**Hand-over after the visit to a builder of wafer exposure machines**

They need a DC servo gearmotor: one slow, precise rotary axis with its own position feedback, delivered as a ready unit. Other machine builders will buy it from our catalogue, so it must also fit the standard size 11 face. Expect 1,500 a year.

- **Output:** 3.9 N m at 30 r/min, 7.8 N m peak, 50 r/min (300°/s) top speed under light load. Ratio 100:1, as their controller is set. Position steps of 4 arc seconds or finer; play under 2 arc minutes. No brake.
- **Shaft:** 10 h6, 9.5 across its flat, tip 24 mm from the size 11 face. Side load 245 N at 14 mm from that face; thrust 196 N.
- **Size 11 face:** 24 h7 pilot, 3 mm high; four M4 on a 34 mm circle.
- **Their frame:** 74 mm round spigot, its centre 3.5 mm beside the shaft; four M4 at 56 by 26 mm; 45 mm opening round the shaft.
- **Room behind the size 11 face:** 140 mm long, 60 mm round, cables and frame screws apart. Mass up to 650 g.
- **Their driver stays:** two motor wires, 24 V, 31 W rated, limited to 2.1 A, 28 V for top speed. Feedback gets 5 V at up to 200 mA and returns A, B and index as RS-422 pairs. Cables leave downward to one ten-way connector.
- **Surroundings:** air up to 40 °C, lenses nearby, so no silicone and no grease outside.
- **Service:** motor wear parts are changed in place, reached from above and from the near side below the axis.
- **Factory cost:** aim for 450 euros.

We have lathes, mills, round and surface grinders, broaching, hobs down to module 0.3, winding and assembly. Regular suppliers cover castings, forgings, sheet metal, sintering, printing, plastics, rubber, springs, heat treatment, coatings, stampings, electronics and optics.

# The design

**A 100:1 drive inside a 60 mm circle**

At 3.9 N m and 30 r/min the shaft delivers 3.9 × 3.14 = 12 W. The ratio puts the motor at 3000 r/min, and at 5000 for top speed. A motor beside the gear would make two 40 mm bodies, 80 mm across, so motor, gear and encoder go on one axis.

For the gear I weigh two planetary stages of 10:1 against a strain wave gear. A planetary output mesh with only 0.02 mm of play at 14 mm radius already loses 0.02 / 14 rad, or 4.9 arc minutes. The limit is 2, so I take the strain wave gear. A two-lobed cam with 200 teeth on the cup and 202 in the ring gives 200 / 2 = 100, with the output turning against the motor. A 28 mm pitch diameter makes the module 0.14.

The driver has two motor wires, which settles the motor: brushed, with permanent magnets. A brushless one would need its own electronics inside.

An encoder on the output would need 81,000 lines for 4 arc second steps with fourfold counting. On an 18 mm radius that is a 1.4 micron pitch, which the cost aim rules out. A 1000-line glass disc on the motor shaft gives 1000 × 4 × 100 = 400,000 counts a turn. The price is that it cannot see play or wind-up in the gear.

**Two mountings, one housing**

The housing carries the size 11 face, and a separate milled aluminium bracket adapts it to this customer's frame. An integral flange would need bar of over 80 mm for a 40 mm body and spoil the catalogue version. The housing is turned from 6061 bar. Its bores grow towards the rear, so one chucking makes both bearing seats and the ring's register. A die casting would still need all these bores cut, and 1,500 a year does not call for its tool.

**Carrying the side load**

The output runs in a sealed 6001 in front and a sealed 6903 close to the cup, 15 mm apart between centres. With 245 N at 14 mm, the front one sees 245 × 34.5 / 15 = 564 N and the rear one 319 N. A nut draws the front inner ring against a selected shim, which sets the preload. The stainless 420 shaft bends most at its 10.5 mm thread relief: 245 × 16.8 N mm over 114 mm³ is 36 MPa. Inward thrust ends at a circlip, where 196 N on about 68 mm² of groove is 3 MPa.

**Teeth finer than our hobs**

The cup has a 0.2 mm wall and a 0.25 mm diaphragm, and is 18.5 mm long. At 7.8 N m the wall carries 7800 / (2π × 13.7² × 0.2) = 33 MPa of shear. It is cut from alloy steel bar that is already heat treated, so no hardening distorts it afterwards. Our hobs stop at module 0.3, so the cup's teeth are broached like the ring's, with straight flanks.

Six M2.5 screws of class 12.9 hold the cup. At 2400 N each, 0.1 friction and 6.25 mm radius they carry 9 N m. Two dowels, reamed through cup and shaft together, could carry the peak alone at about 200 MPa of shear. The cup and shaft therefore stay a pair. Six M2 hold the ring: 6 × 1200 × 0.1 × 17 gives 12 N m.

We grind round and flat work, so the oval cam is milled. I gauge cams, cups and rings in classes of 0.004 mm and match them, which costs less than holding every piece to the final fit. The flexible bearing is bought. The cam floats 0.1 mm a side on its hub and is driven through a bronze cross coupling, so small errors between motor and gear do not load the teeth.

**What the motor can give**

I allow 65% gear efficiency, an estimate. Rated load then needs 3.9 / 100 / 0.65 = 0.06 N m. Nine coils of 66 turns give about 0.049 N m/A and 4.8 ohm, so that is 1.2 A, or about 1.3 A with friction. The voltage is 314 × 0.049 + 1.3 × 4.8 = 21.6 V, which leaves 2.4 V for the brushes cold, and 1.0 V with the copper at 75 °C.

Bonded neodymium arcs put roughly 0.62 T in the gap. A 3 mm tooth gathers the flux of an 8.7 mm pitch, so it reaches 1.8 T, close to saturation. The 32 laminations per motor make 48,000 a year, enough for a stamping die.

The front motor bearing is held both ways, because the cam pushes along the shaft. A wave spring loads the rear one.

**Brushes that do not face each other**

The lead block points down, at 270° counted from the far side over the top. One brush cap sits at 68°, near the top, and its opposite would be at 248°, where it runs into the block. I move it to 222°, on the near side. The caps are then 154° apart, so each brush stands 1.24 mm off the middle of its cap, which sets the two contacts opposite each other on the 11 mm commutator. Under each rubber cap a slotted brass plug lets the brush out.

Brush holders, lead block and encoder cover are moulded in flame-retardant PBT: they insulate, and their shapes would take several milling set-ups.

**Keeping grease in and dust off the disc**

A lip seal stands between gear and motor. An O-ring closes the motor's spigot, and a silicone-free liquid gasket closes the housing joint. A second O-ring seals the encoder cover. The motor pair and the eight-core screened cable run to the ten-way connector, and small ties inside take a pull on either one. The cores make a loose turn under the cover, so it can hang aside while the channels are trimmed.

**Building it**

The output bearings, shaft, cup and ring go into the housing from behind. The motor is finished separately, with encoder and wave generator, then slides in on a 28 mm spigot with 0.02 mm of play and is held by four radial M2 screws. Taking these out separates motor and gear for service. The bracket, labels, connector and outer ties come last.

**Check against the brief**

- **Rated torque, speed and 31 W:** to be tested. 1.3 A × 24 V is 31 W, but it rests on the 65%. At 21.6 V, before the brush drop, the motor takes 28 W for 12 W at the shaft. If the brushes, and copper hotter than 75 °C, take over 1.0 V, I must ask for part of the 28 V here. Most of this loss, 16 W and up to 3 W more in brushes and warm copper, must flow into the customer's metal frame, which he has yet to allow; I estimate 75 °C at the brush end in air of 40 °C. Metal that hot can burn a hand within seconds, and brushes are changed there, so the warning label on the encoder cover shows a hot surface and says to let the motor cool first. It sits low on the near side, where whoever reaches in from above would miss it, so a second one sits on top.
- **Peak 7.8 N m:** missed on paper. 2.1 A, less 0.1 A for friction, gives 0.098 N m, so the gear must reach 80% efficiency at peak. At 65% the output is only 6.4 N m. The gear's joints carry the full peak; the cup's fatigue at this torque must still be worked out. A stronger winding is no cure: the 0.06 N m/A it takes would generate 31 V at top speed, above the driver's 28. So I ask the buyer: can the limit rise to 2.6 A for peaks, with brushes to match, or will 6.4 N m do? At 65% the 2.6 A gives 8.0 N m, only 2% over, so a test with the motor warm must confirm it.
- **50 r/min:** to be tested. The motor generates 25.7 V, which leaves 2.3 V of the 28, so light load only.
- **Ratio:** met, 100:1; no brake.
- **Position step:** 3.24 arc seconds against 4 on paper; open until the encoder board gives signals.
- **Play:** to be tested. The teeth give 0.004 / 14 rad, 1.0 arc minute, and the coupling adds about 0.55. The class widths come on top and may take only 0.45, so sets must be matched to under 1.45 arc minutes at the teeth; I aim for under 1.
- **Side load and thrust:** met for strength (shaft 108 MPa with a notch factor of 3, against about 250 in fatigue; front bearing 564 N against 2360 static; groove 3 MPa against 240); shaft tilt under load to be tested.
- **Shaft, size 11 face and frame:** met for shaft (10 h6, 9.5 at the flat, tip at 24 mm) and face (24 h7 by 3, four M4 on 34). The bracket's holes match at 56 by 26 mm; its 74 mm lip has no tolerance yet and needs the spigot's. The bracket's screw heads reach 20.5 mm from the axis, inside the 45 mm opening.
- **Room:** met, 127 mm long of 140. The lead block reaches 25.8 mm from the axis, a 52 mm circle of 60.
- **Mass:** about 560 g by estimate; to be weighed.
- **Driver and cables:** missed for the feedback. The connections match, but the encoder board needs a detector behind each of the mask's six fields, in the 1.95 mm between disc and board, then comparators and an RS-422 line driver. Which detectors suit the fields, the circuit and the places of its parts have to be worked out. Feedback is budgeted at 170 mA, to be measured. The connector hangs on its ten crimped wires, so the machine should support it.
- **No silicone, no grease outside:** the gasket is silicone-free, and grease, grommet and cable must be ordered so; leakage at temperature to be tested.
- **Wear parts in place:** met for the brushes, from the two sides named. The motor's bearings need it taken apart; I ask the buyer if that will do.
- **450 euros:** not costed yet, and must be before release. The motor-side encoder, the graded gear sets and the bought flexible bearing serve it.

The model below still lacks the encoder board's electronics. I won't release it until these are in and the buyer has answered on the peak, the heat, the spigot and the bearings.

design.py (build123d, millimetres) builds the pieces and their assembly, and ends with product, the parts list, where each made piece names the folder of its shop programs. Its other words: bodies: what moves as one, the first standing still; joins: how the copies of a body hold; joints: a tree, each at 0 in the pose drawn; couples: gears, screws, belts and cables; cables: drawn only; order: each copy with the way it comes from, and how far; show: about six seconds of the product at work; stands: false if it is held, hung or bolted down; mounted: what a wall, door or bench holds; bends: pressed aside as the other moves; part_of: the larger machine; in_place: wound, tied or threaded where it sits; yearly: how many are made in a year; spec: the ratings, loads, sizes and flows of such a product; drives: what moves each axis; tools: tool points with their payload; tolerances: datums, sizes and fits that matter, by piece. Part 1 of 3:

FILE: design.py
"""Size 11 DC servo actuator, 100:1: strain wave gear, brushed motor and optical encoder on one axis, with its host bracket and harness."""
import math

from build123d import *


# Round pieces are drawn about their own z, which points to the shaft's tip; most have z = 0 on their front seating face.
# Angles about the axis count from the far side (0) over the top (90). Names ending in _AT are stations from the housing's front face.
AXIS_HEIGHT = 73
EDGE = 0.3  # lead-in and edge chamfer
SEAM = 0.15  # edge break at the seams of the body
FIT = 0.02  # clearance of a spigot, off the shaft
TIGHT = 0.03  # interference of a press fit
MOULD_PLAY = 0.1  # a side, round a moulding
CLEARANCE = {2: 2.2, 2.5: 2.7, 4: 4.5}  # ISO 273 holes
PITCH = {2: 0.4, 2.5: 0.45, 4: 0.7, 5: 0.5, 12: 1}  # ISO 261; M5 and M12 are fine threads
PAN_SCREW, PAN_SCREW_L, COVER_SCREW_L = 2, 6, 4
TAP_ROOM = 2  # pitches of drilled hole under a blind thread

# Bearings (bore, outside, width, inner ring's shoulder) and circlips (groove, thickness, lug, back, plier hole, gap, lug width)
OUTPUT_BEARING = (12, 28, 8, 17.1)  # 6001
BOSS_BEARING = (17, 30, 7, 21.2)  # 6903
FRONT_BEARING = (5, 13, 4, 7.6)  # 695
REAR_BEARING = (4, 13, 5, 6.9)  # 624
HOUSING_CLIP = (31.4, 1.2, 4.8, 3, 2, 5.4)  # DIN 472, 30
FLANGE_CLIP = (13.6, 1, 1.4)  # spiral ring without lugs for the groove of DIN 472, 13: groove, thickness, wall
HUB_CLIP = (7.6, 0.8, 3.2, 1.5, 1.2, 1.8, 2.4)  # DIN 471, 8
CLIP_PLAY = 0.1  # a groove is this much wider than its clip
SHAFT_SHIM, HOUSING_SHIM, FLANGE_SHIM, SHIM_PLAY = (12, 18, 0.5), (22, 30, 0.5), (10, 13, 0.3), 0.06  # each is chosen by measure, to leave no end play
LIGHT = 0.005  # interference in a thin bearing ring: 50 MPa of hoop stress
FRONT_SEAT_D = FRONT_BEARING[0] + LIGHT  # k5: this fit holds the rotor against the wave generator's 14 N of thrust

# Bracket: a strip of a disc whose centre lies behind the axis
BRACKET_D, BRACKET_W, BRACKET_T, BRACKET_OFFSET = 77, 34, 5, 3.5
TAB_W, TAB_REACH = 34, 17.5
TAB_ROOT_R = 1.5  # the cutter's radius
LIP_T, LIP_H = 1.5, 3
HOST_HOLE_D, HOST_PITCH = 5, (26, 56)

# Gear housing
HOUSING_D, HOUSING_L = 40, 46
PILOT_D, PILOT_L = 24, 3  # h7 register of the size 11 mounting face
FACE_PCD, FACE_ANGLE, FACE_SCREW, FACE_SCREW_L, FACE_SCREWS = 34, 45, 4, 14, 4
LOCK_WASHER = (4.1, 7, 1.2, 0.25)  # DIN 7980: bore, outside, thickness, split
FACE_THREAD_L = 9
MOUTH_D, FRONT_WALL = 20.5, 1.5
# The output's bearings stand back to back, 15 apart, the rear one on the shaft's boss close by the cup; the shaft's shim sets 150 N of preload.
# 245 N on the shaft's end gives 565 and 320 N at them, tilts the shaft by 1.4 mrad at most and moves the cup's boss 0.017
SEAT_D, BOSS_SEAT_D = OUTPUT_BEARING[1] - FIT, BOSS_BEARING[1] - FIT  # about N6, so that the warm aluminium still grips the rings
SEAT_STEP_AT = -12.5
SPACER_L, SPACER_BORE, SPACER_RIM_L, SPACER_PLAY = 7.5, 24.5, 4, 0.1
BEARING_1_AT = -FRONT_WALL
SPACER_AT = BEARING_1_AT - OUTPUT_BEARING[2]
BEARING_2_AT = SPACER_AT - SPACER_L
SHOULDER_AT = BEARING_2_AT - BOSS_BEARING[2]

# Output shaft
SHAFT_D, TIP_AT = 10, 24  # 10 h6
FLAT_DEPTH, FLAT_L = 0.5, 14  # drive flat
JOURNAL_END_AT, RELIEF_R, RELIEF_DEPTH = 4, 0.6, 0.2
NUT_THREAD, NUT_THREAD_L, THREAD_RELIEF_D, THREAD_RELIEF_L = OUTPUT_BEARING[0], 5.3, 10.5, 1.5
NUT_D, NUT_H, NUT_SLOTS, NUT_SLOT = 18, 5, 4, (1.2, 2.5)
NECK_D, BOSS_D, RIM_D, RIM_T = 16, BOSS_BEARING[0], 19.5, 1.5
CUP_PILOT_D, CUP_PILOT_L = 7, 3.5
CUP_PCD, CUP_SCREW, CUP_SCREW_L, CUP_SCREWS, CUP_THREAD_L = 12.5, 2.5, 8, 6, 4.8
NECK_AT = SPACER_AT - SHAFT_SHIM[2]
CUP_AT = SHOULDER_AT - RIM_T

# Strain wave gear: 200 / (202 - 200) = 100 to 1, the output turning against the motor
MODULE, CUP_TEETH, RING_TEETH, PRESSURE_ANGLE = 0.14, 200, 202, 30
RATIO = CUP_TEETH / (RING_TEETH - CUP_TEETH)
ADDENDUM, TOOTH_ROOT_R = 0.09, 0.06  # stub teeth with fully round roots; they engage 0.18, and the peak torque springs them 0.015 apart
BACKLASH = 0.004  # off the cup's teeth; the race's growth on the cam takes back 0.003
# Cups and rings are gauged over pins and cams across their lobes, in classes of 0.004, and matched to sets with under 1 arc minute of play.
# No hob is this fine, so the cup's teeth are broached like the ring's, with straight flanks
LIFT = MODULE  # the cam lifts the cup by this over the balls on its long axis
CUP_L, CUP_BORE, CUP_WALL, CUP_FACE_W = 18.5, 27.2, 0.2, 5
BOSS_T, DIAPHRAGM_T, CUP_CORNER_R = 2, 0.25, 1
MOUTH_LEAD = (0.05, 0.2)  # lead-in of the cup's bore, deep and long
CLAMP_T = 2
RING_D, RING_W = 38, 6
RING_PCD, RING_SCREW, RING_SCREW_L, RING_SCREWS, RING_THREAD_L = 34, 2, 16, 6, 4.8
# Screws of class 12.9, with 2400 N each at the cup and 1200 at the ring, carry 9 and 12 N m even on greasy faces (friction 0.1).
# The cup's two dowels are reamed with the shaft and have no play: alone they carry the peak torque, at 200 MPa of shear. The ring's take a crash
DOWEL_D, DOWEL_ANGLE, DOWEL_HOLE_D, DOWEL_DEPTH, DOWEL_SEAT_L = 2, 90, 2.1, 4.1, 4.8
CUP_DOWEL_L, RING_DOWEL_L = 6, 10  # clamp ring and adapter ring shut them in
CUP_TIP_D = MODULE * CUP_TEETH + 2 * ADDENDUM
RING_TIP_D = MODULE * RING_TEETH - 2 * ADDENDUM
RING_AT = CUP_AT - CUP_L + CUP_FACE_W + (RING_W - CUP_FACE_W) / 2

# Wave generator: hub, cross coupling, cam and flexible bearing
CAM_D, CAM_W, CAM_AT = 20, 4.5, -39.3  # the oval is finish milled in heat-treated steel and graded, not ground
CAM_LIP_D, CAM_LIP_T = 21, 0.5  # the bearing stops on it, and is drawn against it when the motor drives
RACE_T, RACE_EDGE, BALL_D, BALLS = 0.8, 0.25, 2.4, 23
SLEEVE_D, SLEEVE_L, HUB_D, HUB_T = 8, 8.5, 15, 4
FLOAT = 0.2  # the cam centres itself within this play on the sleeve
DISC_T, DISC_BORE = 1.5, 8.6
LUG_W, LUG_H, LUG_INNER_D, LUG_PLAY = 2.5, 1.2, 11, 0.06
NOTCH_R, NOTCH_ANGLE, CAM_SLOT_R, CAM_SLOT_DEPTH = 5.4, 45, 7.6, 1.4
SET_SCREW, HUB_SET_L, HUB_SET_ANGLES = 2, 5, (0, 90)
WASHER_D, WASHER_T = 7, 1
END_SCREW, END_SCREW_L, END_THREAD_L = 2, 5, 4.3
HUB_AT = CAM_AT + CAM_LIP_T + DISC_T + HUB_T
ROTOR_TURN = -45
BALLS_FROM_BOSS = CUP_AT - CAM_AT + CAM_W / 2
TOOTH_RELIEF = round(LIFT * (CUP_L - BALLS_FROM_BOSS) / (BALLS_FROM_BOSS - BOSS_T), 3)  # the cup cones, so its teeth fall away by this from the balls to the mouth

# Gasket and adapter ring. The adapter seats on the circular spline; the gasket is formed in place, and fills whatever gap is left
GASKET_GAP = 0.5
ADAPTER_L = 7
RADIAL_SCREW, RADIAL_SCREW_L, RADIAL_SCREWS, RADIAL_FROM_FRONT, RADIAL_SINK = 2, 10, 4, 3, 0.2
RADIAL_THREAD_L = 5
SPIGOT_D, NOSE_L, NOSE_BORE = 28, 1.5, 20  # the register between motor and gear
O_RING_CORD, O_RING_SQUEEZE, O_RING_GROOVE_W, O_RING_FROM_FRONT = 1, 0.2, 1.4, 0.2  # keeps the grease from the radial screws' holes
RING_CBORE_D, RING_CBORE_L = 4.2, 3
ADAPTER_AT = -HOUSING_L - GASKET_GAP
ADAPTER_SPIGOT_L = RING_AT - RING_W - ADAPTER_AT

# Motor flange, can and brush end
FLANGE_T = 4
MOTOR_D, CAN_L, BELL_L = 38, 22, 20.5
BELL_LINE = (MOTOR_D - 0.2, MOTOR_D, -12, -12.4)  # the fine line round the brush end: floor, outside, front and rear edge
CAN_BORE, REGISTER_D, REGISTER_L, REGISTER_DEPTH = 31, 34, 1.5, 1.7
KEY_W, KEY_H, KEY_PLAY, KEY_D = 2.5, 1.2, 0.1, 32.8  # a lug on the brush end and a notch in the can set the magnets to the brushes
SEAL_D, SEAL_W, SEAL_AT, WEB_BORE, WEB_T = 10, 2, -46.2, 9, 0.8
COIL_ROOM_D, COIL_ROOM_L = 24.6, 3.8
TIE_PCD, TIE_SCREW, TIE_SCREW_L, TIE_THREAD_L, TIE_CBORE_D, TIE_CBORE_L = 28.4, 2, 40, 3.5, 4, 3.8
BELL_ROOM_L, BELL_BOSS_D, BELL_BOSS_L = 12.4, 16, 1
WAVE_WASHER = (10, 12.6, 0.18, 2)  # bore, outside, sheet, working height; 3.9 high when free, so 20 N, and 10 to 28 over the tolerances of its seat
WAVE_TURNS, WAVES = 5, 4
FLANGE_AT = ADAPTER_AT - ADAPTER_L
CAN_AT = FLANGE_AT - FLANGE_T
BELL_AT = CAN_AT - CAN_L
ENCODER_AT = BELL_AT - BELL_L
FRONT_BEARING_AT = SEAL_AT - SEAL_W - WEB_T
REAR_BEARING_AT = -92

# Magnets and armature: nine coils of 66 turns, 4.8 ohm, 0.049 N m/A. The teeth stay under 1.8 T and the can under 1.7
MAGNET_BORE, MAGNET_L, MAGNET_ARC, GLUE = 25.6, 18, 120, 0.03
ARMATURE_D, SHEET_T, SHEETS, STACK_AT = 25, 0.5, 32, -61.2
SLOTS, TOOTH_W, TOOTH_FROM, TOOTH_TO, SLOT_ROOF_R, SLOT_MOUTH = 9, 3, 5.6, 11.2, 11.55, 1.2
COAT_T, COIL_D, COIL_H, COIL_R = 0.2, 23.2, 5, 1.2  # the wire fills 57 per cent of a slot and 50 of an end bundle
CORE_D, COLLAR_D, COLLAR_L, SHAFT_END_D, MOTOR_FLAT = 7, 8, COAT_T + COIL_H, 4, 0.3
COMMUTATOR_D, COMMUTATOR_BORE, COMMUTATOR_L, COMMUTATOR_AT, BAR_T, BAR_GAP, RISER_H, RISER_L = 11, 6, 8, -83, 1.2, 0.4, 1, 1.2
MOTOR_SHAFT_AT, MOTOR_SHAFT_END_AT = HUB_AT - 0.5, -110
STACK_L = SHEETS * SHEET_T

# Brush gear; heights are radii from the motor's axis
BRUSH_AT, BRUSH_ANGLES = -87, (68, 222)
CAP_W, CAP_R, CAP_T, HOLDER_TOP_R = 14, 3, 1.2, 20.5
SEAT_R = 17.6
BRUSH_LEAD = (180 - BRUSH_ANGLES[1] + BRUSH_ANGLES[0]) / 2
BRUSH_SHIFT = round(COMMUTATOR_D / 2 * math.sin(math.radians(BRUSH_LEAD)), 2)  # puts the two contacts opposite each other
POLE_ANGLE = BRUSH_ANGLES[0] - BRUSH_LEAD
RECESS_W, RECESS_DEPTH, CAP_RIM_T, CAP_RIM_H = 12, 1.5, 0.8, 1.2
BEAD_H, BEAD_GRIP = 0.9, 0.3  # the ring round the cap's rim, and how far the recess squeezes it a side
SHANK_D, SHANK_L = 9, 4.6
TUBE_D, TUBE_L, TUBE_COLLAR_D, TUBE_COLLAR_T, TUBE_SEAT_L = 6.6, 12, 7.4, 1.3, 4.3
TUBE_FLAT_R, TUBE_FLAT_FROM, BRUSH_KEY = 2.8, -3.5, 0.9  # a flat sets the tube in its holder, and a cut corner lets the brush in one way only
PLUG_D, PLUG_L, PLUG_NOSE_D, PLUG_NOSE_L, PLUG_SLOT = 5, 3.8, 4, 1.2, (1, 0.8)
BRUSH_W, BRUSH_TOP_R, BRUSH_PLAY, BRUSH_CAP_D, BRUSH_CAP_T = 3, 11.5, 0.1, 4.3, 0.5
CAPACITOR_D, CAPACITOR_L, CAPACITOR_R, WIRE_D = 2.6, 4, 9.5, 0.5
TUBE_R = HOLDER_TOP_R - RECESS_DEPTH
BRUSH_SEAT_R = TUBE_R + TUBE_COLLAR_T - TUBE_SEAT_L

# Lead block
OUTLET_ANGLE = 270
BLOCK_L, BLOCK_W, BLOCK_TOP_R, BLOCK_AT, BLOCK_EDGE_R = 17.4, 14, 25, -88.7, 0.6
BLOCK_WALL, BLOCK_BOSS_WALL, BLOCK_NOTCH_W, BLOCK_NOTCH_R = 1.2, 0.95, 3.8, 23.2
LEAD_AT, LEAD_HOLE_D, BUSH_BORE, BUSH_L, BUSH_FLANGE = -86, 5.5, 4.4, 5, (7, 0.5)
BARB_H, BARB_L, BUSH_SLIT = 0.35, 1.2, 1
BLOCK_SCREW_AT, BLOCK_SEAT_R, BLOCK_THREAD_L, BLOCK_WELL_D = -93.8, 20.6, 5.2, 4.4
DRAFT, BLOCK_DRAFT, ROOT_R = 1, 2, 0.3  # of the mouldings

# Encoder
SENSOR_D, SENSOR_L, SENSOR_FLOOR_L, SENSOR_BORE, DISC_ROOM_D = 29, 11.8, 9, 11, 20
SENSOR_FOOT_T, SENSOR_SLOT_W, SENSOR_HOLE_D, KEY_HOLE_D = 3, 5, 2.4, 3
SENSOR_PCD, SENSOR_THREAD_L = 23, 4
POST_PCD, POST_ANGLE, POST_L, POST_AF, POST_STUD_L, POST_THREAD_L = 23.6, 45, 10, 4, 3, 4
CODE_D, CODE_BORE, CODE_T, CODE_GAP = 19, 6, 0.5, 0.25
CODE_HUB_D, CODE_HUB_L, CODE_SPIGOT_L, CODE_SET_L = 10, 6, 0.8, 3
OPTICS_ANGLE, OPTICS_R, MASK_T, MASK_TAB_R, MASK_TAB_PLAY = 135, 7.8, 0.1, 10.8, 0.1
LED_BODY, LENS_D, LED_LEAD_R, LED_PITCH = (5.7, 4.8, 1.5), 4.7, 12.2, 2.54
# Six fields lie within the lens's parallel beam. A and not-A share one diagonal of a square, B and not-B the other, so both channels read the same
# point of the track: 0.08 of offset between disc and mask costs a third of the signal, but leaves them 90 degrees apart.
FIELD_PITCH, FIELD_W, INDEX_W = 1, 0.8, 0.3
BOARD_D, BOARD_T, BOARD_LEAD_HOLE = 28, 1, 0.9
SOCKET_BODY, SOCKET_OFFSET, SOCKET_PITCH, PLUG_H, CORES = (10, 2.9, 4.25), 0.5, 1, 6.3, 8
CODE_AT = ENCODER_AT - SENSOR_FLOOR_L - MASK_T - CODE_GAP
BOARD_AT = ENCODER_AT - SENSOR_L
POST_AT = BOARD_AT - BOARD_T

# Encoder cover
COVER_D, COVER_END_D, COVER_L, COVER_R = 32, 31.3, 27, 3
COVER_RECESS_W, COVER_RECESS_DEPTH = 5.4, 3
COVER_WALL, COVER_GAP, COVER_LEAD = 1.2, 0.2, 0.4  # the rim rides on an O-ring round the sensor housing's foot, which shuts out dust
GROMMET_AT, GROMMET_D, GROMMET_T, GROMMET_HOLE, GROMMET_GROOVE = -121, 9, 1.5, 6, 1.5

# Labels: length, front edge, from and to angle
NAMEPLATE, WARNING_LABEL, LABEL_T = (28.5, -6.5, 215, 325), (15, -101, 192, 290), 0.08
WARNING_FROM = (WARNING_LABEL[2], 41)  # from angles of the two warning labels: low on the near side, and centred on the top

# Harness; places are (x, y, height above the axis)
JACKET_D, LEAD_D, CORE_WIRE_D, TWIST = 4, 1.7, 0.8, 38
JACKET_FROM_R = 8.5  # where it is stripped inside the cover
# The cores lie in one loose turn under the cover's end, so that it can be held 40 back with the plug in: angle, radius, station
SERVICE_LOOP = [(300, 6.2, -121.2), (340, 6.2, -121.5), (20, 6.2, -121.9), (60, 6, -122.4), (100, 6.2, -123), (140, 6.2, -123.5), (180, 6.2, -124), (220, 6, -124.2),
                (260, 6, -124.2), (295, 4.8, -124.1)]
CONNECTOR_L, CONNECTOR_W, CONNECTOR_MOUTH_T, CONNECTOR_REAR_T, CONNECTOR_STEP = 28, 16.2, 11.3, 8.5, (12, 14, 1)
CONNECTOR_WALL, WAY_PITCH, WAYS, CONTACT_L, CONTACT_FROM = 0.8, (3.75, 2.5), (2, 5), 20, 2
CONNECTOR_PLACE = ((-75.2, 0, -58), (5, 29, -29))
STRAP_T = 1
HARNESS_TIE = (4.8, 9, (7, 7, 4.2), 1.4)  # strap's width, bundle, head, tail
RELIEF_TIE = (2.5, 3.6, (4.7, 5, 3.6), 0)  # behind bush and grommet, it takes a pull on the cable
STRAP_PLACES = (((-109, 1, -36), (1, -0.8, 0), (0, 0, 1)), ((-88.3, 1, -63.8), (0.7, 0, -0.7), (0.7, 0, 0.7)))  # centre, way to the head, way of the bundle
PAIR_TIE, PAIR_TIE_PLACE = (2.5, 7, (4.7, 5, 3.6), 0), ((-117.6, -1.2, -24.3), (-0.9, 0, -0.45), (0.45, 0, -0.9))  # binds the pair to the jacket
MARKER_D, MARKER_L, MARKER_ENDS = 4.6, 13, ((-106.2, 3, -46), (-101.7, 3, -58.2))
SHRINK_D, SHRINK_L, SHRINK_ENDS = 4.4, 5, ((-101.3, 3, -59.2), (-98.5, 3.5, -63.5))  # the clear sleeve over the jacket's end
JACKET_PATH = [(-119, 0, -21), (-116.2, -0.4, -24.4), (-112.2, -1.2, -29.2), (-109.8, -1.4, -33.5), (-109.7, -1.4, -38.5), (-110.3, -2.5, -45), (-111.3, -3, -52),
               (-110.8, -3.5, -59.5), (-107.3, -3.5, -66.5), (-101, -3, -70.3), (-94, -2, -69.3), (-88.3, -1.4, -64.5), (-85.5, -2.5, -59.5), (-85, -3.5, -51.5),
               (-86.5, -3, -42.5), (-91, -1.5, -36), (-97, 2, -32.8), (-103, 4.3, -32), (-107.4, 3.6, -34.3), (-108.2, 3.3, -38.5), (-106.6, 3, -44.5),
               (-104, 3, -52), (-101, 3, -60)]
PAIR_PATH = [(-79, -2.5, -23.3), (-79.8, -5.5, -25.3), (-82.5, -7.5, -26.8), (-87, -7.5, -27.3), (-94.5, -7.5, -26.8), (-100, -7.5, -24), (-104.5, -7, -21), (-110, -6, -20.5),
             (-115, -5.5, -20.3), (-118.8, -3.8, -21.6), (-119, -2.2, -25), (-117, 0, -28.8), (-113.8, 2.3, -31.3), (-111.5, 2, -34), (-111.4, 2, -39), (-110.3, 2, -46),
             (-109.5, 1.5, -53.5), (-107, 1, -60.5), (-103, 1, -66), (-97.5, 1.5, -69), (-92, 2.5, -68.5), (-87.5, 2.5, -65.5), (-84.5, 1.5, -61), (-83, 1, -54.5),
             (-83.3, 1.5, -47.5), (-86.5, 2.5, -40.5), (-91.5, 4.5, -37), (-97, 6, -35.5), (-102.5, 1.5, -33.5), (-105.8, 0.2, -34.5), (-106.4, 0.1, -39), (-107.5, -1, -45),
             (-107.5, -1, -52), (-105, -1, -59), (-100.5, -1, -63.5), (-95.5, -0.5, -65.5), (-91.5, -0.3, -63.5), (-87.5, 0.5, -61.5), (-83.5, -2, -61.5)]
CORE_PATH = [(-98.5, 3.5, -63.5), (-94.5, 3.8, -65.3), (-90.5, 3.8, -64), (-86.5, 3.8, -61.5), (-82.5, 3.5, -62)]

UP = (Align.CENTER, Align.CENTER, Align.MIN)
DOWN = (Align.CENTER, Align.CENTER, Align.MAX)


def closed_outline(outside, inside=None):
    """Corners (radius, z) round the half section of a turned piece. Both lists hold (diameter, z) from front to rear; a third number chamfers that corner."""
    inside = inside or [(0, outside[0][1]), (0, outside[-1][1])]
    corners = [(Vector(c[0] / 2, c[1]), c[2] if len(c) > 2 else 0) for c in outside + inside[::-1]]
    points = []
    for k, (corner, size) in enumerate(corners):
        beside = (corners[k - 1][0], corners[(k + 1) % len(corners)][0])
        points += [corner + (other - corner).normalized() * size for other in beside] if size else [corner]
    return [(p.X, p.Y) for p in points]


def half_section(outside, inside=None):
    with BuildSketch(Plane.XZ) as section:
        Polygon(*closed_outline(outside, inside), align=None)
    return section.sketch


def band(bore, outside, front, rear):
    """Half section of a plain ring or a groove."""
    return half_section([(outside, front), (outside, rear)], [(bore, front), (bore, rear)])


def radial(angle, z, radius, way=1):
    """A plane that faces outward at that angle, with its x along the axis."""
    out = Vector(math.cos(math.radians(angle)), math.sin(math.radians(angle)))
    return Plane(origin=out * radius + Vector(0, 0, z), x_dir=(0, 0, way), z_dir=out)


def tapped(d, depth):
    """Blind tapped holes at the current locations, into the face that they lie on."""
    Cylinder(d / 2, depth, align=DOWN, mode=Mode.SUBTRACT)
    Cylinder((d - PITCH[d]) / 2, depth + TAP_ROOM * PITCH[d], align=DOWN, mode=Mode.SUBTRACT)


def dowel_holes(pcd, d, depth):
    """The two dowels' holes, into the face at the current location."""
    with PolarLocations(pcd / 2, 2, DOWEL_ANGLE):
        Cylinder(d / 2, depth, align=DOWN, mode=Mode.SUBTRACT)


def tooth_corners(teeth, way, thinned=0):
    """One pitch of a toothed outline: tip corner, root's apex, and the next tooth's two tip corners. way is 1 for outer teeth and -1 for inner ones.
    At this count an involute is a straight flank."""
    pitch_r, slope, pitch = MODULE * teeth / 2, math.tan(math.radians(PRESSURE_ANGLE)), math.pi * MODULE
    half = (pitch / 2 - thinned) / 2
    tip = half - ADDENDUM * slope
    corners = [(ADDENDUM, tip), ((half - pitch / 2) / slope, pitch / 2), (ADDENDUM, pitch - tip), (ADDENDUM, pitch + tip)]  # height, and way along the pitch circle
    return [Vector(pitch_r + way * high, 0).rotate(Axis.Z, math.degrees((along + (way < 0) * pitch / 2) / pitch_r)) for high, along in corners]


def tooth_section(teeth, way, thinned=0):
    corners = tooth_corners(teeth, way, thinned)
    with BuildLine() as tooth:
        FilletPolyline(*corners[:3], radius=TOOTH_ROOT_R)
        Line(*corners[2:])
    with BuildSketch() as section:
        make_face([edge.rotate(Axis.Z, 360 * k / teeth) for k in range(teeth) for edge in tooth.edges()])
    return section.sketch


# ---- Gearhead

def make_bracket():
    with BuildPart() as bracket:
        with BuildSketch() as plate:
            with Locations((BRACKET_OFFSET, 0)):
                Circle(BRACKET_D / 2)
                Rectangle(BRACKET_W, BRACKET_D + 2, mode=Mode.INTERSECT)
            Rectangle(TAB_REACH, TAB_W, align=(Align.MAX, Align.CENTER))
            fillet(plate.vertices().filter_by(lambda v: abs(abs(v.Y) - TAB_W / 2) < 0.01 and v.X > 1 - TAB_REACH), TAB_ROOT_R)
        extrude(amount=BRACKET_T)
        with BuildSketch(Plane.XY.offset(BRACKET_T)):
            with Locations((BRACKET_OFFSET, 0)):
                Circle(BRACKET_D / 2)
                Circle(BRACKET_D / 2 - LIP_T, mode=Mode.SUBTRACT)
                Rectangle(BRACKET_W, BRACKET_D + 2, mode=Mode.INTERSECT)
        extrude(amount=LIP_H)
        with Locations(Plane.XY.rotated((180, 0, 0))):
            CounterSinkHole(PILOT_D / 2, PILOT_D / 2 + EDGE, counter_sink_angle=90)  # H7 on the pilot
            with Locations((BRACKET_OFFSET, 0)), GridLocations(*HOST_PITCH, 2, 2):
                CounterSinkHole(HOST_HOLE_D / 2, HOST_HOLE_D / 2 + EDGE, counter_sink_angle=90)
        with PolarLocations(FACE_PCD / 2, FACE_SCREWS, FACE_ANGLE):
            Hole(CLEARANCE[FACE_SCREW] / 2)
    return bracket.part


HOUSING_OUT = [(PILOT_D - FIT / 2, PILOT_L, EDGE), (PILOT_D - FIT / 2, 0), (HOUSING_D, 0, EDGE), (HOUSING_D, -HOUSING_L, SEAM)]
HOUSING_IN = [(MOUTH_D, PILOT_L, EDGE), (MOUTH_D, BEARING_1_AT), (SEAT_D, BEARING_1_AT), (SEAT_D, SEAT_STEP_AT, 0.5), (BOSS_SEAT_D, SEAT_STEP_AT),
              (BOSS_SEAT_D, RING_AT, 0.2), (RING_D, RING_AT), (RING_D, -HOUSING_L, EDGE)]
HOUSING_CLIP_AT = SHOULDER_AT - HOUSING_SHIM[2]
HOUSING_GROOVE = (BOSS_SEAT_D, HOUSING_CLIP[0], HOUSING_CLIP_AT + CLIP_PLAY, HOUSING_CLIP_AT - HOUSING_CLIP[1])


def make_gear_housing():
    with BuildPart() as housing:
        revolve(half_section(HOUSING_OUT, HOUSING_IN), Axis.Z)
        revolve(band(*HOUSING_GROOVE), Axis.Z, mode=Mode.SUBTRACT)
        with PolarLocations(FACE_PCD / 2, FACE_SCREWS, FACE_ANGLE):
            tapped(FACE_SCREW, FACE_THREAD_L)
        with Locations(Location((0, 0, RING_AT), (180, 0, 0))):
            with PolarLocations(RING_PCD / 2, RING_SCREWS):
                tapped(RING_SCREW, RING_THREAD_L)
            dowel_holes(RING_PCD, DOWEL_D, DOWEL_SEAT_L)
    return housing.part


OUTPUT_OUT = [(SHAFT_D, TIP_AT, 0.5), (SHAFT_D, JOURNAL_END_AT), (NUT_THREAD, JOURNAL_END_AT, 0.7), (OUTPUT_BEARING[0], NECK_AT), (NECK_D, NECK_AT, EDGE),
              (NECK_D, BEARING_2_AT + 0.5), (BOSS_D, BEARING_2_AT + 0.5, EDGE), (BOSS_D, SHOULDER_AT), (RIM_D, SHOULDER_AT, SEAM), (RIM_D, CUP_AT, EDGE),
              (CUP_PILOT_D - FIT, CUP_AT), (CUP_PILOT_D - FIT, CUP_AT - CUP_PILOT_L, EDGE)]
THREAD_END_AT = JOURNAL_END_AT - NUT_THREAD_L
THREAD_RELIEF = (THREAD_RELIEF_D, NUT_THREAD, THREAD_END_AT, THREAD_END_AT - THREAD_RELIEF_L)
GROUND_SHOULDERS = [(OUTPUT_BEARING[0], NECK_AT), (BOSS_D, SHOULDER_AT)]


def make_output_shaft():
    with BuildPart() as shaft:
        revolve(half_section(OUTPUT_OUT), Axis.Z)
        revolve(band(*THREAD_RELIEF), Axis.Z, mode=Mode.SUBTRACT)
        with BuildSketch(Plane.XZ):  # the grinding wheel runs out here
            with Locations(*[(d / 2 + RELIEF_R - RELIEF_DEPTH, z + RELIEF_R) for d, z in GROUND_SHOULDERS]):
                Circle(RELIEF_R)
        revolve(axis=Axis.Z, mode=Mode.SUBTRACT)
        with Locations(radial(90, TIP_AT, SHAFT_D / 2 - FLAT_DEPTH)):
            Box(2 * FLAT_L, SHAFT_D, SHAFT_D, align=UP, mode=Mode.SUBTRACT)
        with Locations(Location((0, 0, CUP_AT), (180, 0, 0))):
            with PolarLocations(CUP_PCD / 2, CUP_SCREWS):
                tapped(CUP_SCREW, CUP_THREAD_L)
            dowel_holes(CUP_PCD, DOWEL_D, DOWEL_SEAT_L)
    return shaft.part


SPACER_OUT = [(OUTPUT_BEARING[1] - SPACER_PLAY, 0, EDGE), (OUTPUT_BEARING[1] - SPACER_PLAY, SPACER_RIM_L - SPACER_L), (BOSS_BEARING[1] - SPACER_PLAY, SPACER_RIM_L - SPACER_L, EDGE),
              (BOSS_BEARING[1] - SPACER_PLAY, -SPACER_L, EDGE)]
SPACER_IN = [(SPACER_BORE, 0), (SPACER_BORE, -SPACER_L)]


def make_bearing_spacer():
    with BuildPart() as spacer:
        revolve(half_section(SPACER_OUT, SPACER_IN), Axis.Z)
    return spacer.part


CUP_D = CUP_BORE + 2 * CUP_WALL
CUP_OUT = [(BOSS_D, 0, EDGE), (BOSS_D, DIAPHRAGM_T - BOSS_T), (CUP_D, DIAPHRAGM_T - BOSS_T), (CUP_D, -CUP_L)]
CUP_IN = [(CUP_PILOT_D, 0, EDGE), (CUP_PILOT_D, -BOSS_T), (CUP_BORE, -BOSS_T), (CUP_BORE, MOUTH_LEAD[1] - CUP_L), (CUP_BORE + 2 * MOUTH_LEAD[0], -CUP_L)]
TEETH_FROM = CUP_FACE_W - CUP_L


def make_flexspline():
    """Drawn round, as it is made; the wave generator presses its mouth oval."""
    teeth = tooth_section(CUP_TEETH, 1, BACKLASH)
    with BuildPart() as rim:
        for z, relief in ((TEETH_FROM, 0), (-BALLS_FROM_BOSS, 0), (-CUP_L, TOOTH_RELIEF)):
            with BuildSketch(Plane.XY.offset(z)):
                add(teeth)
                scale(by=1 - 2 * relief / (MODULE * CUP_TEETH), about=(0, 0, 0))
        loft(ruled=True, clean=False)
        Hole(CUP_D / 2)
    with BuildPart() as cup:
        revolve(half_section(CUP_OUT, CUP_IN), Axis.Z)
        corner = lambda d, k: cup.edges().filter_by(GeomType.CIRCLE).filter_by(lambda e: abs(e.radius - d / 2) < 0.01).sort_by(Axis.Z)[k]
        fillet(corner(CUP_BORE, -1), CUP_CORNER_R - CUP_WALL)
        fillet([corner(CUP_D, -1), corner(BOSS_D, 0)], CUP_CORNER_R)  # the diaphragm bends most at the boss
        with PolarLocations(CUP_PCD / 2, CUP_SCREWS):
            Hole(CLEARANCE[CUP_SCREW] / 2)
        dowel_holes(CUP_PCD, DOWEL_D, BOSS_T)
        add(rim.part)
    return cup.part


CLAMP_OUT = [(BOSS_D + 0.6, 0, EDGE), (BOSS_D + 0.6, -CLAMP_T)]  # the chamfer faces the diaphragm
CLAMP_IN = [(CUP_PILOT_D + 0.1, 0), (CUP_PILOT_D + 0.1, -CLAMP_T)]


def make_clamp_ring():
    with BuildPart() as ring:
        revolve(half_section(CLAMP_OUT, CLAMP_IN), Axis.Z)
        with PolarLocations(CUP_PCD / 2, CUP_SCREWS):
            Hole(CLEARANCE[CUP_SCREW] / 2)
    return ring.part


RING_OUT = [(RING_D - FIT, 0, EDGE), (RING_D - FIT, -RING_W, EDGE)]
RING_IN = [(RING_TIP_D, 0, EDGE), (RING_TIP_D, -RING_W, EDGE)]


def make_circular_spline():
    with BuildPart() as ring:
        revolve(half_section(RING_OUT, [(CUP_BORE, z, EDGE + (d - CUP_BORE) / 2) for d, z, _ in RING_IN]), Axis.Z)  # the chamfers lead the cup's teeth in
        with PolarLocations(RING_PCD / 2, RING_SCREWS):
            Hole(CLEARANCE[RING_SCREW] / 2)
        dowel_holes(RING_PCD, DOWEL_HOLE_D, RING_W)
        extrude(tooth_section(RING_TEETH, -1), amount=RING_W, dir=(0, 0, -1), mode=Mode.SUBTRACT)
    return ring.part


ADAPTER_OUT = [(RING_D - FIT, ADAPTER_SPIGOT_L, EDGE), (RING_D - FIT, 0), (HOUSING_D, 0, SEAM), (HOUSING_D, -ADAPTER_L, SEAM)]
ADAPTER_IN = [(SPIGOT_D, ADAPTER_SPIGOT_L, EDGE), (SPIGOT_D, -ADAPTER_L, EDGE)]
ADAPTER_GROOVE = (SPIGOT_D, SPIGOT_D + 2 * (O_RING_CORD - O_RING_SQUEEZE), O_RING_GROOVE_W / 2 - O_RING_FROM_FRONT, -O_RING_GROOVE_W / 2 - O_RING_FROM_FRONT)
RADIAL_ANGLES = [FACE_ANGLE + k * 360 / RADIAL_SCREWS for k in range(RADIAL_SCREWS)]
RADIAL_CSINK_D = 2.24 * RADIAL_SCREW + 2 * RADIAL_SINK


def make_adapter_ring():
    with BuildPart() as ring:
        revolve(half_section(ADAPTER_OUT, ADAPTER_IN), Axis.Z)
        revolve(band(*ADAPTER_GROOVE), Axis.Z, mode=Mode.SUBTRACT)
        with Locations(Location((0, 0, -ADAPTER_L), (180, 0, 0))), PolarLocations(RING_PCD / 2, RING_SCREWS):
            CounterBoreHole(CLEARANCE[RING_SCREW] / 2, RING_CBORE_D / 2, RING_CBORE_L)
        with Locations(*[radial(a, -RADIAL_FROM_FRONT, HOUSING_D / 2) for a in RADIAL_ANGLES]):
            CounterSinkHole(CLEARANCE[RADIAL_SCREW] / 2, RADIAL_CSINK_D / 2, depth=HOUSING_D / 4, counter_sink_angle=90)
    return ring.part


# ---- Wave generator

HUB_OUT = [(HUB_D, 0, EDGE), (HUB_D, -HUB_T), (SLEEVE_D, -HUB_T), (SLEEVE_D, -HUB_T - SLEEVE_L, EDGE)]
HUB_IN = [(SHAFT_END_D, 0), (SHAFT_END_D, -HUB_T - SLEEVE_L)]
HUB_CLIP_AT = CAM_AT - CAM_W
HUB_GROOVE = (HUB_CLIP[0], SLEEVE_D, HUB_CLIP_AT - HUB_AT, HUB_CLIP_AT - HUB_AT - HUB_CLIP[1] - CLIP_PLAY)


def make_input_hub():
    with BuildPart() as hub:
        revolve(half_section(HUB_OUT, HUB_IN), Axis.Z)
        revolve(band(*HUB_GROOVE), Axis.Z, mode=Mode.SUBTRACT)
        with BuildSketch():
            with PolarLocations(HUB_D / 2, 2, NOTCH_ANGLE):
                SlotCenterToCenter(HUB_D - 2 * NOTCH_R, LUG_W)
        extrude(amount=-HUB_T, mode=Mode.SUBTRACT)
        with Locations(*[radial(a, -HUB_T / 2, HUB_D / 2) for a in HUB_SET_ANGLES]):
            Hole(SET_SCREW / 2, HUB_D / 2)  # tapped
    return hub.part


def make_coupling_disc():
    with BuildPart() as disc:
        revolve(band(DISC_BORE, HUB_D, 0, -DISC_T), Axis.Z)
        for z, angle in ((0, 0), (-DISC_T - LUG_H, 90)):  # lugs in the hub in front, in the cam behind
            with BuildSketch(Plane.XY.offset(z)):
                Circle(HUB_D / 2)
                Circle(LUG_INNER_D / 2, mode=Mode.SUBTRACT)
                Rectangle(HUB_D + 2, LUG_W - LUG_PLAY, rotation=angle, mode=Mode.INTERSECT)
            extrude(amount=LUG_H)
    return disc.part


def oval(diameter):
    """Half axes of a ring of that diameter on the cam."""
    return diameter / 2 + LIFT, diameter / 2 - LIFT


def make_cam():
    with BuildPart() as cam:
        with BuildSketch():
            Ellipse(*oval(CAM_D + LIGHT))
        extrude(amount=-CAM_W)
        chamfer(cam.faces().sort_by(Axis.Z)[0].edges(), EDGE)
        Cylinder(CAM_LIP_D / 2, CAM_LIP_T, align=UP)
        Hole((SLEEVE_D + FLOAT) / 2)
        with BuildSketch(Plane.XY.offset(CAM_LIP_T)):
            SlotCenterToCenter(2 * CAM_SLOT_R, LUG_W)
        extrude(amount=-CAM_SLOT_DEPTH, mode=Mode.SUBTRACT)
    return cam.part


BALL_PCD = (CAM_D + CUP_BORE) / 2


def make_race(bore):
    with BuildPart() as race:
        with BuildSketch():
            Ellipse(*oval(bore + 2 * RACE_T))
            Ellipse(*oval(bore), mode=Mode.SUBTRACT)
        extrude(amount=-CAM_W)
        chamfer(race.edges().filter_by(GeomType.ELLIPSE).group_by(SortBy.LENGTH)[0 if bore == CAM_D else -1], RACE_EDGE)  # the corners that lead onto the cam and into the cup
        with BuildSketch(Plane.XY.offset(-(CAM_W - BALL_D * 0.6) / 2)):  # the raceway
            Ellipse(*oval(BALL_PCD + BALL_D))
            Ellipse(*oval(BALL_PCD - BALL_D), mode=Mode.SUBTRACT)
        extrude(amount=-BALL_D * 0.6, mode=Mode.SUBTRACT)
    return race.part


def make_ball_cage():
    long, short = oval(BALL_PCD)
    with BuildPart() as cage:
        with BuildSketch(Plane.XY.offset(-CAM_W / 2 + 0.3)):
            Ellipse(*oval(BALL_PCD + 1))
            Ellipse(*oval(BALL_PCD - 1), mode=Mode.SUBTRACT)
        extrude(amount=CAM_W / 2 - 0.6)
        with Locations(*[(long * math.cos(a), short * math.sin(a), -CAM_W / 2) for a in (2 * math.pi * k / BALLS for k in range(BALLS))]):
            Sphere(BALL_D / 2)
    return cage.part


WASHER_OUT = [(WASHER_D, 0, EDGE), (WASHER_D, -WASHER_T)]
WASHER_IN = [(CLEARANCE[END_SCREW], 0), (CLEARANCE[END_SCREW], -WASHER_T)]


def make_end_washer():
    with BuildPart() as washer:
        revolve(half_section(WASHER_OUT, WASHER_IN), Axis.Z)
    return washer.part


# ---- Motor

TIE_ANGLE = POLE_ANGLE + 90  # the through screws pass between the magnets
KEY_ANGLE = TIE_ANGLE + 15  # so does the brush end's lug
MAGNET_AT = BELL_AT + REGISTER_DEPTH + MAGNET_L
FLANGE_END = -FLANGE_T - REGISTER_L
FLANGE_OUT = [(SPIGOT_D - FIT, ADAPTER_L + NOSE_L, 0.5), (SPIGOT_D - FIT, 0), (HOUSING_D, 0, SEAM), (HOUSING_D, -FLANGE_T, EDGE), (REGISTER_D - FIT, -FLANGE_T),
              (REGISTER_D - FIT, FLANGE_END, EDGE)]
SEAL_SEAT, FLANGE_SEAT = SEAL_AT - FLANGE_AT, FRONT_BEARING_AT - FLANGE_AT
FLANGE_IN = [(NOSE_BORE, ADAPTER_L + NOSE_L), (NOSE_BORE, SEAL_SEAT), (SEAL_D, SEAL_SEAT, EDGE), (SEAL_D, SEAL_SEAT - SEAL_W), (WEB_BORE, SEAL_SEAT - SEAL_W), (WEB_BORE, FLANGE_SEAT),
             (FRONT_BEARING[1], FLANGE_SEAT), (FRONT_BEARING[1], FLANGE_END + COIL_ROOM_L, EDGE), (COIL_ROOM_D, FLANGE_END + COIL_ROOM_L), (COIL_ROOM_D, FLANGE_END)]
FLANGE_CLIP_SEAT = FLANGE_SEAT - FRONT_BEARING[2] - FLANGE_SHIM[2]
FLANGE_GROOVE = (FRONT_BEARING[1], FLANGE_CLIP[0], FLANGE_CLIP_SEAT + CLIP_PLAY, FLANGE_CLIP_SEAT - FLANGE_CLIP[1])


def make_motor_flange():
    with BuildPart() as flange:
        revolve(half_section(FLANGE_OUT, FLANGE_IN), Axis.Z)
        revolve(band(*FLANGE_GROOVE), Axis.Z, mode=Mode.SUBTRACT)
        with Locations(*[radial(a, ADAPTER_L - RADIAL_FROM_FRONT, SPIGOT_D / 2) for a in RADIAL_ANGLES]):
            tapped(RADIAL_SCREW, RADIAL_THREAD_L)
        with Locations(Location((0, 0, FLANGE_END), (180, 0, 0))), PolarLocations(TIE_PCD / 2, 2, -TIE_ANGLE):
            tapped(TIE_SCREW, TIE_THREAD_L)
    return flange.part


CAN_OUT = [(MOTOR_D, 0, SEAM), (MOTOR_D, -CAN_L, SEAM)]
CAN_IN = [(REGISTER_D, 0, EDGE), (REGISTER_D, -REGISTER_DEPTH), (CAN_BORE, -REGISTER_DEPTH), (CAN_BORE, REGISTER_DEPTH - CAN_L), (REGISTER_D, REGISTER_DEPTH - CAN_L), (REGISTER_D, -CAN_L, EDGE)]


def make_motor_can():
    with BuildPart() as can:
        revolve(half_section(CAN_OUT, CAN_IN), Axis.Z)
        with BuildSketch(Plane.XY.offset(-CAN_L)):
            with PolarLocations(CAN_BORE / 2, 1, KEY_ANGLE):
                SlotCenterToCenter(KEY_D - CAN_BORE, KEY_W)
        extrude(amount=REGISTER_DEPTH + KEY_H, mode=Mode.SUBTRACT)
    return can.part


def make_magnet():
    with BuildPart() as magnet:
        revolve(band(MAGNET_BORE, CAN_BORE - 2 * GLUE, 0, -MAGNET_L), Axis.Z, MAGNET_ARC)
    return magnet.part


HUB_SEAT_AT = HUB_AT - HUB_T - SLEEVE_L
FRONT_SHOULDER_AT = FRONT_BEARING_AT - FRONT_BEARING[2]
MOTOR_SHAFT_OUT = [(SHAFT_END_D - FIT, MOTOR_SHAFT_AT, EDGE), (SHAFT_END_D - FIT, HUB_SEAT_AT), (FRONT_SEAT_D, HUB_SEAT_AT, 0.2), (FRONT_SEAT_D, FRONT_SHOULDER_AT),
                   (CORE_D, FRONT_SHOULDER_AT), (CORE_D, STACK_AT + COLLAR_L), (COLLAR_D, STACK_AT + COLLAR_L, EDGE), (COLLAR_D, STACK_AT), (CORE_D, STACK_AT),
                   (CORE_D, COMMUTATOR_AT, 0.2), (COMMUTATOR_BORE, COMMUTATOR_AT), (COMMUTATOR_BORE, REAR_BEARING_AT, SEAM), (SHAFT_END_D, REAR_BEARING_AT),
                   (SHAFT_END_D, MOTOR_SHAFT_END_AT, EDGE)]
MOTOR_FLATS = [(HUB_AT - HUB_T / 2, HUB_T), (CODE_AT + CODE_HUB_L / 2, HUB_T)]  # station and length, under the set screws


def make_motor_shaft():
    """Drawn at its stations. The seats of the laminations and the commutator are knurled. The bearings' shoulders are 7 and 5.7 across (ISO abutments: 6.6 and 5.6)."""
    with BuildPart() as shaft:
        revolve(half_section(MOTOR_SHAFT_OUT), Axis.Z)
        for station, length in MOTOR_FLATS:
            with Locations(radial(0, station, SHAFT_END_D / 2 - MOTOR_FLAT)):
                Box(length, SHAFT_END_D, SHAFT_END_D, align=UP, mode=Mode.SUBTRACT)
        with Locations((0, 0, MOTOR_SHAFT_AT)):
            tapped(END_SCREW, END_THREAD_L)
    return shaft.part


def slot_outline():
    """Corners (x, y, radius) of the armature slot on +x, open at the rim."""
    side = [Vector(s, -TOOTH_W / 2).rotate(Axis.Z, 180 / SLOTS) for s in (TOOTH_FROM, TOOTH_TO)]
    half = [(side[0].X, side[0].Y, 0.5), (side[1].X, side[1].Y, 0.8), (SLOT_ROOF_R, SLOT_MOUTH / 2, 0.3), (ARMATURE_D / 2 + 0.6, SLOT_MOUTH / 2, 0.3)]
    return half + [(x, -y, r) for x, y, r in half[::-1]]


def slot_face(inset=0):
    with BuildSketch() as slot:
        Polygon(*[c[:2] for c in slot_outline()[::-1]], align=None)
        for x, y, r in slot_outline():
            fillet(slot.vertices().sort_by_distance((x, y, 0))[0], r)
        if inset:
            offset(amount=-inset)
    return slot.sketch


def make_lamination():
    with BuildPart() as sheet:
        with BuildSketch():
            Circle(ARMATURE_D / 2)
            Circle((CORE_D - TIGHT) / 2, mode=Mode.SUBTRACT)
            with PolarLocations(0, SLOTS):
                add(slot_face(), mode=Mode.SUBTRACT)
        extrude(amount=SHEET_T)
    return sheet.part


def make_core_coating():
    """Epoxy, fused onto the stack in its slots and on its ends, and onto the shaft under the end bundles; the rim is wiped bare."""
    with BuildPart() as coating:
        with BuildSketch(Plane.XY.offset(COAT_T)):
            Circle(ARMATURE_D / 2)
            with PolarLocations(0, SLOTS):
                add(slot_face(COAT_T), mode=Mode.SUBTRACT)
        extrude(amount=-STACK_L - 2 * COAT_T)
        with BuildSketch():
            Circle(ARMATURE_D / 2)
            with PolarLocations(0, SLOTS):
                add(slot_face(), mode=Mode.SUBTRACT)
        extrude(amount=-STACK_L, mode=Mode.SUBTRACT)
        for d, front, rear in ((COLLAR_D, COLLAR_L, 0), (CORE_D, -STACK_L, -STACK_L - COLLAR_L)):
            revolve(band(0, d + 2 * COAT_T, front, rear), Axis.Z)
            revolve(band(0, d, front, rear), Axis.Z, mode=Mode.SUBTRACT)
    return coating.part

def make_winding():
    """The coils in their coated slots, their two end bundles, and a tap to each commutator bar."""
    with BuildPart() as winding:
        with BuildSketch(Plane.XY.offset(COAT_T)):
            with PolarLocations(0, SLOTS):
                add(slot_face(COAT_T))
            Circle(COIL_D / 2 - 2 * COAT_T, mode=Mode.INTERSECT)
        extrude(amount=-STACK_L - 2 * COAT_T)
        with BuildSketch(Plane.XZ) as bundles:
            for shaft_d, z in ((COLLAR_D, COAT_T), (CORE_D, -STACK_L - COLLAR_L)):
                with Locations((COIL_D / 2, z)):
                    Rectangle((COIL_D - shaft_d) / 2 - COAT_T, COIL_H, align=(Align.MAX, Align.MIN))
            ends = bundles.vertices().group_by(Axis.Y)
            fillet(ends[0] + ends[-1], COIL_R)
        revolve(axis=Axis.Z)
        with Locations((0, 0, COMMUTATOR_AT - STACK_AT)), PolarLocations(COMMUTATOR_D / 2 + RISER_H / 2, SLOTS):
            Cylinder(RISER_H * 0.4, COIL_H, align=UP)
    return winding.part


def make_commutator_core():
    with BuildPart() as core:
        revolve(band(COMMUTATOR_BORE - TIGHT, COMMUTATOR_D - 2 * BAR_T, 0, -COMMUTATOR_L), Axis.Z)
    return core.part


def make_commutator_bars():
    with BuildPart() as bars:
        revolve(band(COMMUTATOR_D - 2 * BAR_T, COMMUTATOR_D, 0, -COMMUTATOR_L), Axis.Z)
        with PolarLocations(COMMUTATOR_D / 2 + RISER_H / 4, SLOTS):
            Box(RISER_H * 1.5, RISER_H * 1.2, RISER_L, align=DOWN)
        with PolarLocations(COMMUTATOR_D / 2, SLOTS, 180 / SLOTS):
            Box(3 * BAR_T, BAR_GAP, COMMUTATOR_L, align=DOWN, mode=Mode.SUBTRACT)
    return bars.part


BELL_SEAT = REAR_BEARING_AT - BELL_AT - REAR_BEARING[2] - WAVE_WASHER[3]
BELL_OUT = [(REGISTER_D - FIT, REGISTER_L, EDGE), (REGISTER_D - FIT, 0), (MOTOR_D, 0, SEAM), (MOTOR_D, -BELL_L, 0.5), (BELL_BOSS_D - FIT, -BELL_L), (BELL_BOSS_D - FIT, -BELL_L - BELL_BOSS_L, EDGE)]
BELL_IN = [(CAN_BORE, REGISTER_L), (CAN_BORE, -BELL_ROOM_L), (REAR_BEARING[1], -BELL_ROOM_L, EDGE), (REAR_BEARING[1], BELL_SEAT), (WEB_BORE, BELL_SEAT), (WEB_BORE, -BELL_L - BELL_BOSS_L)]
BRUSH_WAYS = (1, -1)  # the second holder is turned end for end, so that both brushes shift to the same side of the motor
SEAT_OVERRUN = 4  # the seats run out at the front face


def make_brush_end():
    with BuildPart() as bell:
        revolve(half_section(BELL_OUT, BELL_IN), Axis.Z)
        revolve(band(*BELL_LINE), Axis.Z, mode=Mode.SUBTRACT)
        with BuildSketch(Plane.XY.offset(REGISTER_L)):
            Circle(KEY_D / 2)
            Circle(CAN_BORE / 2, mode=Mode.SUBTRACT)
            with PolarLocations(CAN_BORE / 2, 1, KEY_ANGLE):
                Rectangle(2 * KEY_W, KEY_W - KEY_PLAY, mode=Mode.INTERSECT)
        extrude(amount=KEY_H)
        for angle, way in zip(BRUSH_ANGLES, BRUSH_WAYS):
            seat = radial(angle, BRUSH_AT - BELL_AT, SEAT_R)
            with BuildSketch(seat):
                with Locations((SEAT_OVERRUN / 2, 0)):
                    RectangleRounded(CAP_W + 2 * MOULD_PLAY + SEAT_OVERRUN, CAP_W + 2 * MOULD_PLAY, CAP_R + MOULD_PLAY)
            extrude(amount=MOTOR_D / 2 - SEAT_R + 1, mode=Mode.SUBTRACT)
            with Locations(seat), Locations((0, way * BRUSH_SHIFT)):
                CounterSinkHole(SHANK_D / 2, SHANK_D / 2 + EDGE, depth=SHANK_L, counter_sink_angle=90)
        with Locations(radial(OUTLET_ANGLE, LEAD_AT - BELL_AT, MOTOR_D / 2)):
            CounterSinkHole(LEAD_HOLE_D / 2, LEAD_HOLE_D / 2 + EDGE, depth=MOTOR_D / 4, counter_sink_angle=90)
        with Locations(radial(OUTLET_ANGLE, BLOCK_SCREW_AT - BELL_AT, MOTOR_D / 2)):
            tapped(PAN_SCREW, BLOCK_THREAD_L)
        with Locations(Location((0, 0, -BELL_L), (180, 0, 0))):
            with PolarLocations(TIE_PCD / 2, 2, -TIE_ANGLE):
                CounterBoreHole(CLEARANCE[TIE_SCREW] / 2, TIE_CBORE_D / 2, TIE_CBORE_L)
            with PolarLocations(SENSOR_PCD / 2, 2):
                tapped(PAN_SCREW, SENSOR_THREAD_L)
    return bell.part


# ---- Brush gear: z points outward from the motor's axis, x along it

HOLDER_T = HOLDER_TOP_R - SEAT_R
HOLDER_LEDGE = TUBE_R - SEAT_R + TUBE_FLAT_FROM - EDGE
RECESS_R = CAP_R - (CAP_W - RECESS_W) / 2


def recess_outline(beyond, z):
    with BuildSketch(Plane.XY.offset(z)) as outline:
        RectangleRounded(RECESS_W + 2 * beyond, RECESS_W + 2 * beyond, RECESS_R + beyond)
    return outline.sketch


def tube_bore():
    """Round above, with a flat below for the tube's."""
    with BuildPart() as bore:
        with Locations((0, BRUSH_SHIFT, -SHANK_L)):
            Cylinder((TUBE_D - TIGHT) / 2, SHANK_L + HOLDER_T, align=UP)
        with Locations((TUBE_FLAT_R + TUBE_D / 2, BRUSH_SHIFT, HOLDER_LEDGE)):
            Box(TUBE_D, TUBE_D, SHANK_L, align=DOWN, mode=Mode.SUBTRACT)
    return bore.part


def brush_outline(width):
    """Corners of a brush's or its guide's section."""
    half = width / 2
    return [(-half, -half), (half, -half), (half, half - BRUSH_KEY), (half - BRUSH_KEY, half), (-half, half)]


def make_brush_holder():
    with BuildPart() as holder:
        with BuildSketch():
            RectangleRounded(CAP_W, CAP_W, CAP_R)
        extrude(amount=HOLDER_T, taper=DRAFT)
        chamfer(holder.faces().sort_by(Axis.Z)[-1].edges(), EDGE)
        extrude(recess_outline(0, HOLDER_T), amount=-RECESS_DEPTH, mode=Mode.SUBTRACT)
        with BuildSketch():
            with Locations((0, BRUSH_SHIFT)):
                Circle(SHANK_D / 2 - MOULD_PLAY)
        extrude(amount=-SHANK_L, taper=DRAFT / 2)
        fillet(holder.edges().filter_by(GeomType.CIRCLE).filter_by(lambda e: abs(e.radius - SHANK_D / 2 + MOULD_PLAY) < 0.001), ROOT_R)
        fillet(holder.edges().filter_by_position(Axis.Z, HOLDER_T - RECESS_DEPTH - 0.01, HOLDER_T - RECESS_DEPTH + 0.01), ROOT_R)
        add(tube_bore(), mode=Mode.SUBTRACT)
    return holder.part


TUBE_OUT = [(TUBE_COLLAR_D, TUBE_COLLAR_T), (TUBE_COLLAR_D, 0), (TUBE_D, 0), (TUBE_D, -TUBE_L, EDGE)]
TUBE_SEAT = TUBE_COLLAR_T - TUBE_SEAT_L
TUBE_THREAD_L = TUBE_SEAT_L - TAP_ROOM * PITCH[PLUG_D]


def make_brush_tube():
    """Knurled under the collar, where it is pressed into the holder."""
    with BuildPart() as tube:
        revolve(half_section(TUBE_OUT), Axis.Z)
        with Locations((0, 0, TUBE_COLLAR_T)):
            tapped(PLUG_D, TUBE_THREAD_L)
        with BuildSketch(Plane.XY.offset(TUBE_SEAT)):
            Polygon(*brush_outline(BRUSH_W + BRUSH_PLAY), align=None)
        extrude(amount=-TUBE_L, mode=Mode.SUBTRACT)
        with Locations((TUBE_FLAT_R + TUBE_D / 2, 0, TUBE_FLAT_FROM)):
            Box(TUBE_D, TUBE_D, TUBE_L, align=DOWN, mode=Mode.SUBTRACT)
    return tube.part


PLUG_OUT = [(PLUG_D, PLUG_L, EDGE), (PLUG_D, PLUG_NOSE_L + (PLUG_D - PLUG_NOSE_D) / 2), (PLUG_NOSE_D, PLUG_NOSE_L), (PLUG_NOSE_D, 0)]


def make_brush_plug():
    with BuildPart() as plug:
        revolve(half_section(PLUG_OUT), Axis.Z)
        with Locations((0, 0, PLUG_L)):
            Box(2 * PLUG_D, *PLUG_SLOT, align=DOWN, mode=Mode.SUBTRACT)
    return plug.part


def make_brush_cap():
    with BuildPart() as cap:
        with BuildSketch():
            RectangleRounded(CAP_W, CAP_W, CAP_R)
        extrude(amount=CAP_T)
        fillet(cap.faces().sort_by(Axis.Z)[-1].edges(), CAP_T * 0.75)
        extrude(recess_outline(BEAD_GRIP, -CAP_RIM_H), amount=BEAD_H)
        fillet(cap.edges().filter_by(Plane.XY).filter_by_position(Axis.Z, -CAP_RIM_H, BEAD_H - CAP_RIM_H + 0.01), BEAD_GRIP * 0.8)
        extrude(recess_outline(TIGHT, 0), amount=-CAP_RIM_H)
        extrude(recess_outline(-CAP_RIM_T, 0), amount=-CAP_RIM_H, mode=Mode.SUBTRACT)
    return cap.part


def make_brush():
    """The carbon, its end hollowed to the commutator; z = 0 is the motor's axis."""
    with BuildPart() as carbon:
        with BuildSketch(Plane.XY.offset(BRUSH_TOP_R)):
            Polygon(*brush_outline(BRUSH_W), align=None)
        extrude(amount=2 - BRUSH_TOP_R)
        with Locations(Location((0, -BRUSH_SHIFT, 0), (0, 90, 0))):
            Cylinder(COMMUTATOR_D / 2, 2 * BRUSH_W, mode=Mode.SUBTRACT)
    return carbon.part


def make_brush_terminal():
    """The brass disc with the pigtail that runs inside the spring to the carbon."""
    with BuildPart() as terminal:
        with Locations((0, 0, BRUSH_SEAT_R)):
            Cylinder(BRUSH_CAP_D / 2, BRUSH_CAP_T, align=UP)
            Cylinder(0.4, BRUSH_SEAT_R - BRUSH_TOP_R, align=DOWN)
    return terminal.part


def make_brush_spring():
    """13 long when free: 0.5 N on a new brush and 0.33 on one worn by 3, whose terminal it still lifts out of the open tube."""
    wire, turns = 0.2, 15
    rise = BRUSH_SEAT_R - BRUSH_TOP_R - wire
    with BuildPart() as spring:
        with BuildLine():
            coil = Helix(rise / turns, rise, BRUSH_W / 2 - wire, center=(0, 0, BRUSH_TOP_R + wire / 2))
        with BuildSketch(Plane(origin=coil @ 0, z_dir=coil % 0)):
            Circle(wire / 2)
        sweep(is_frenet=True)
    return spring.part
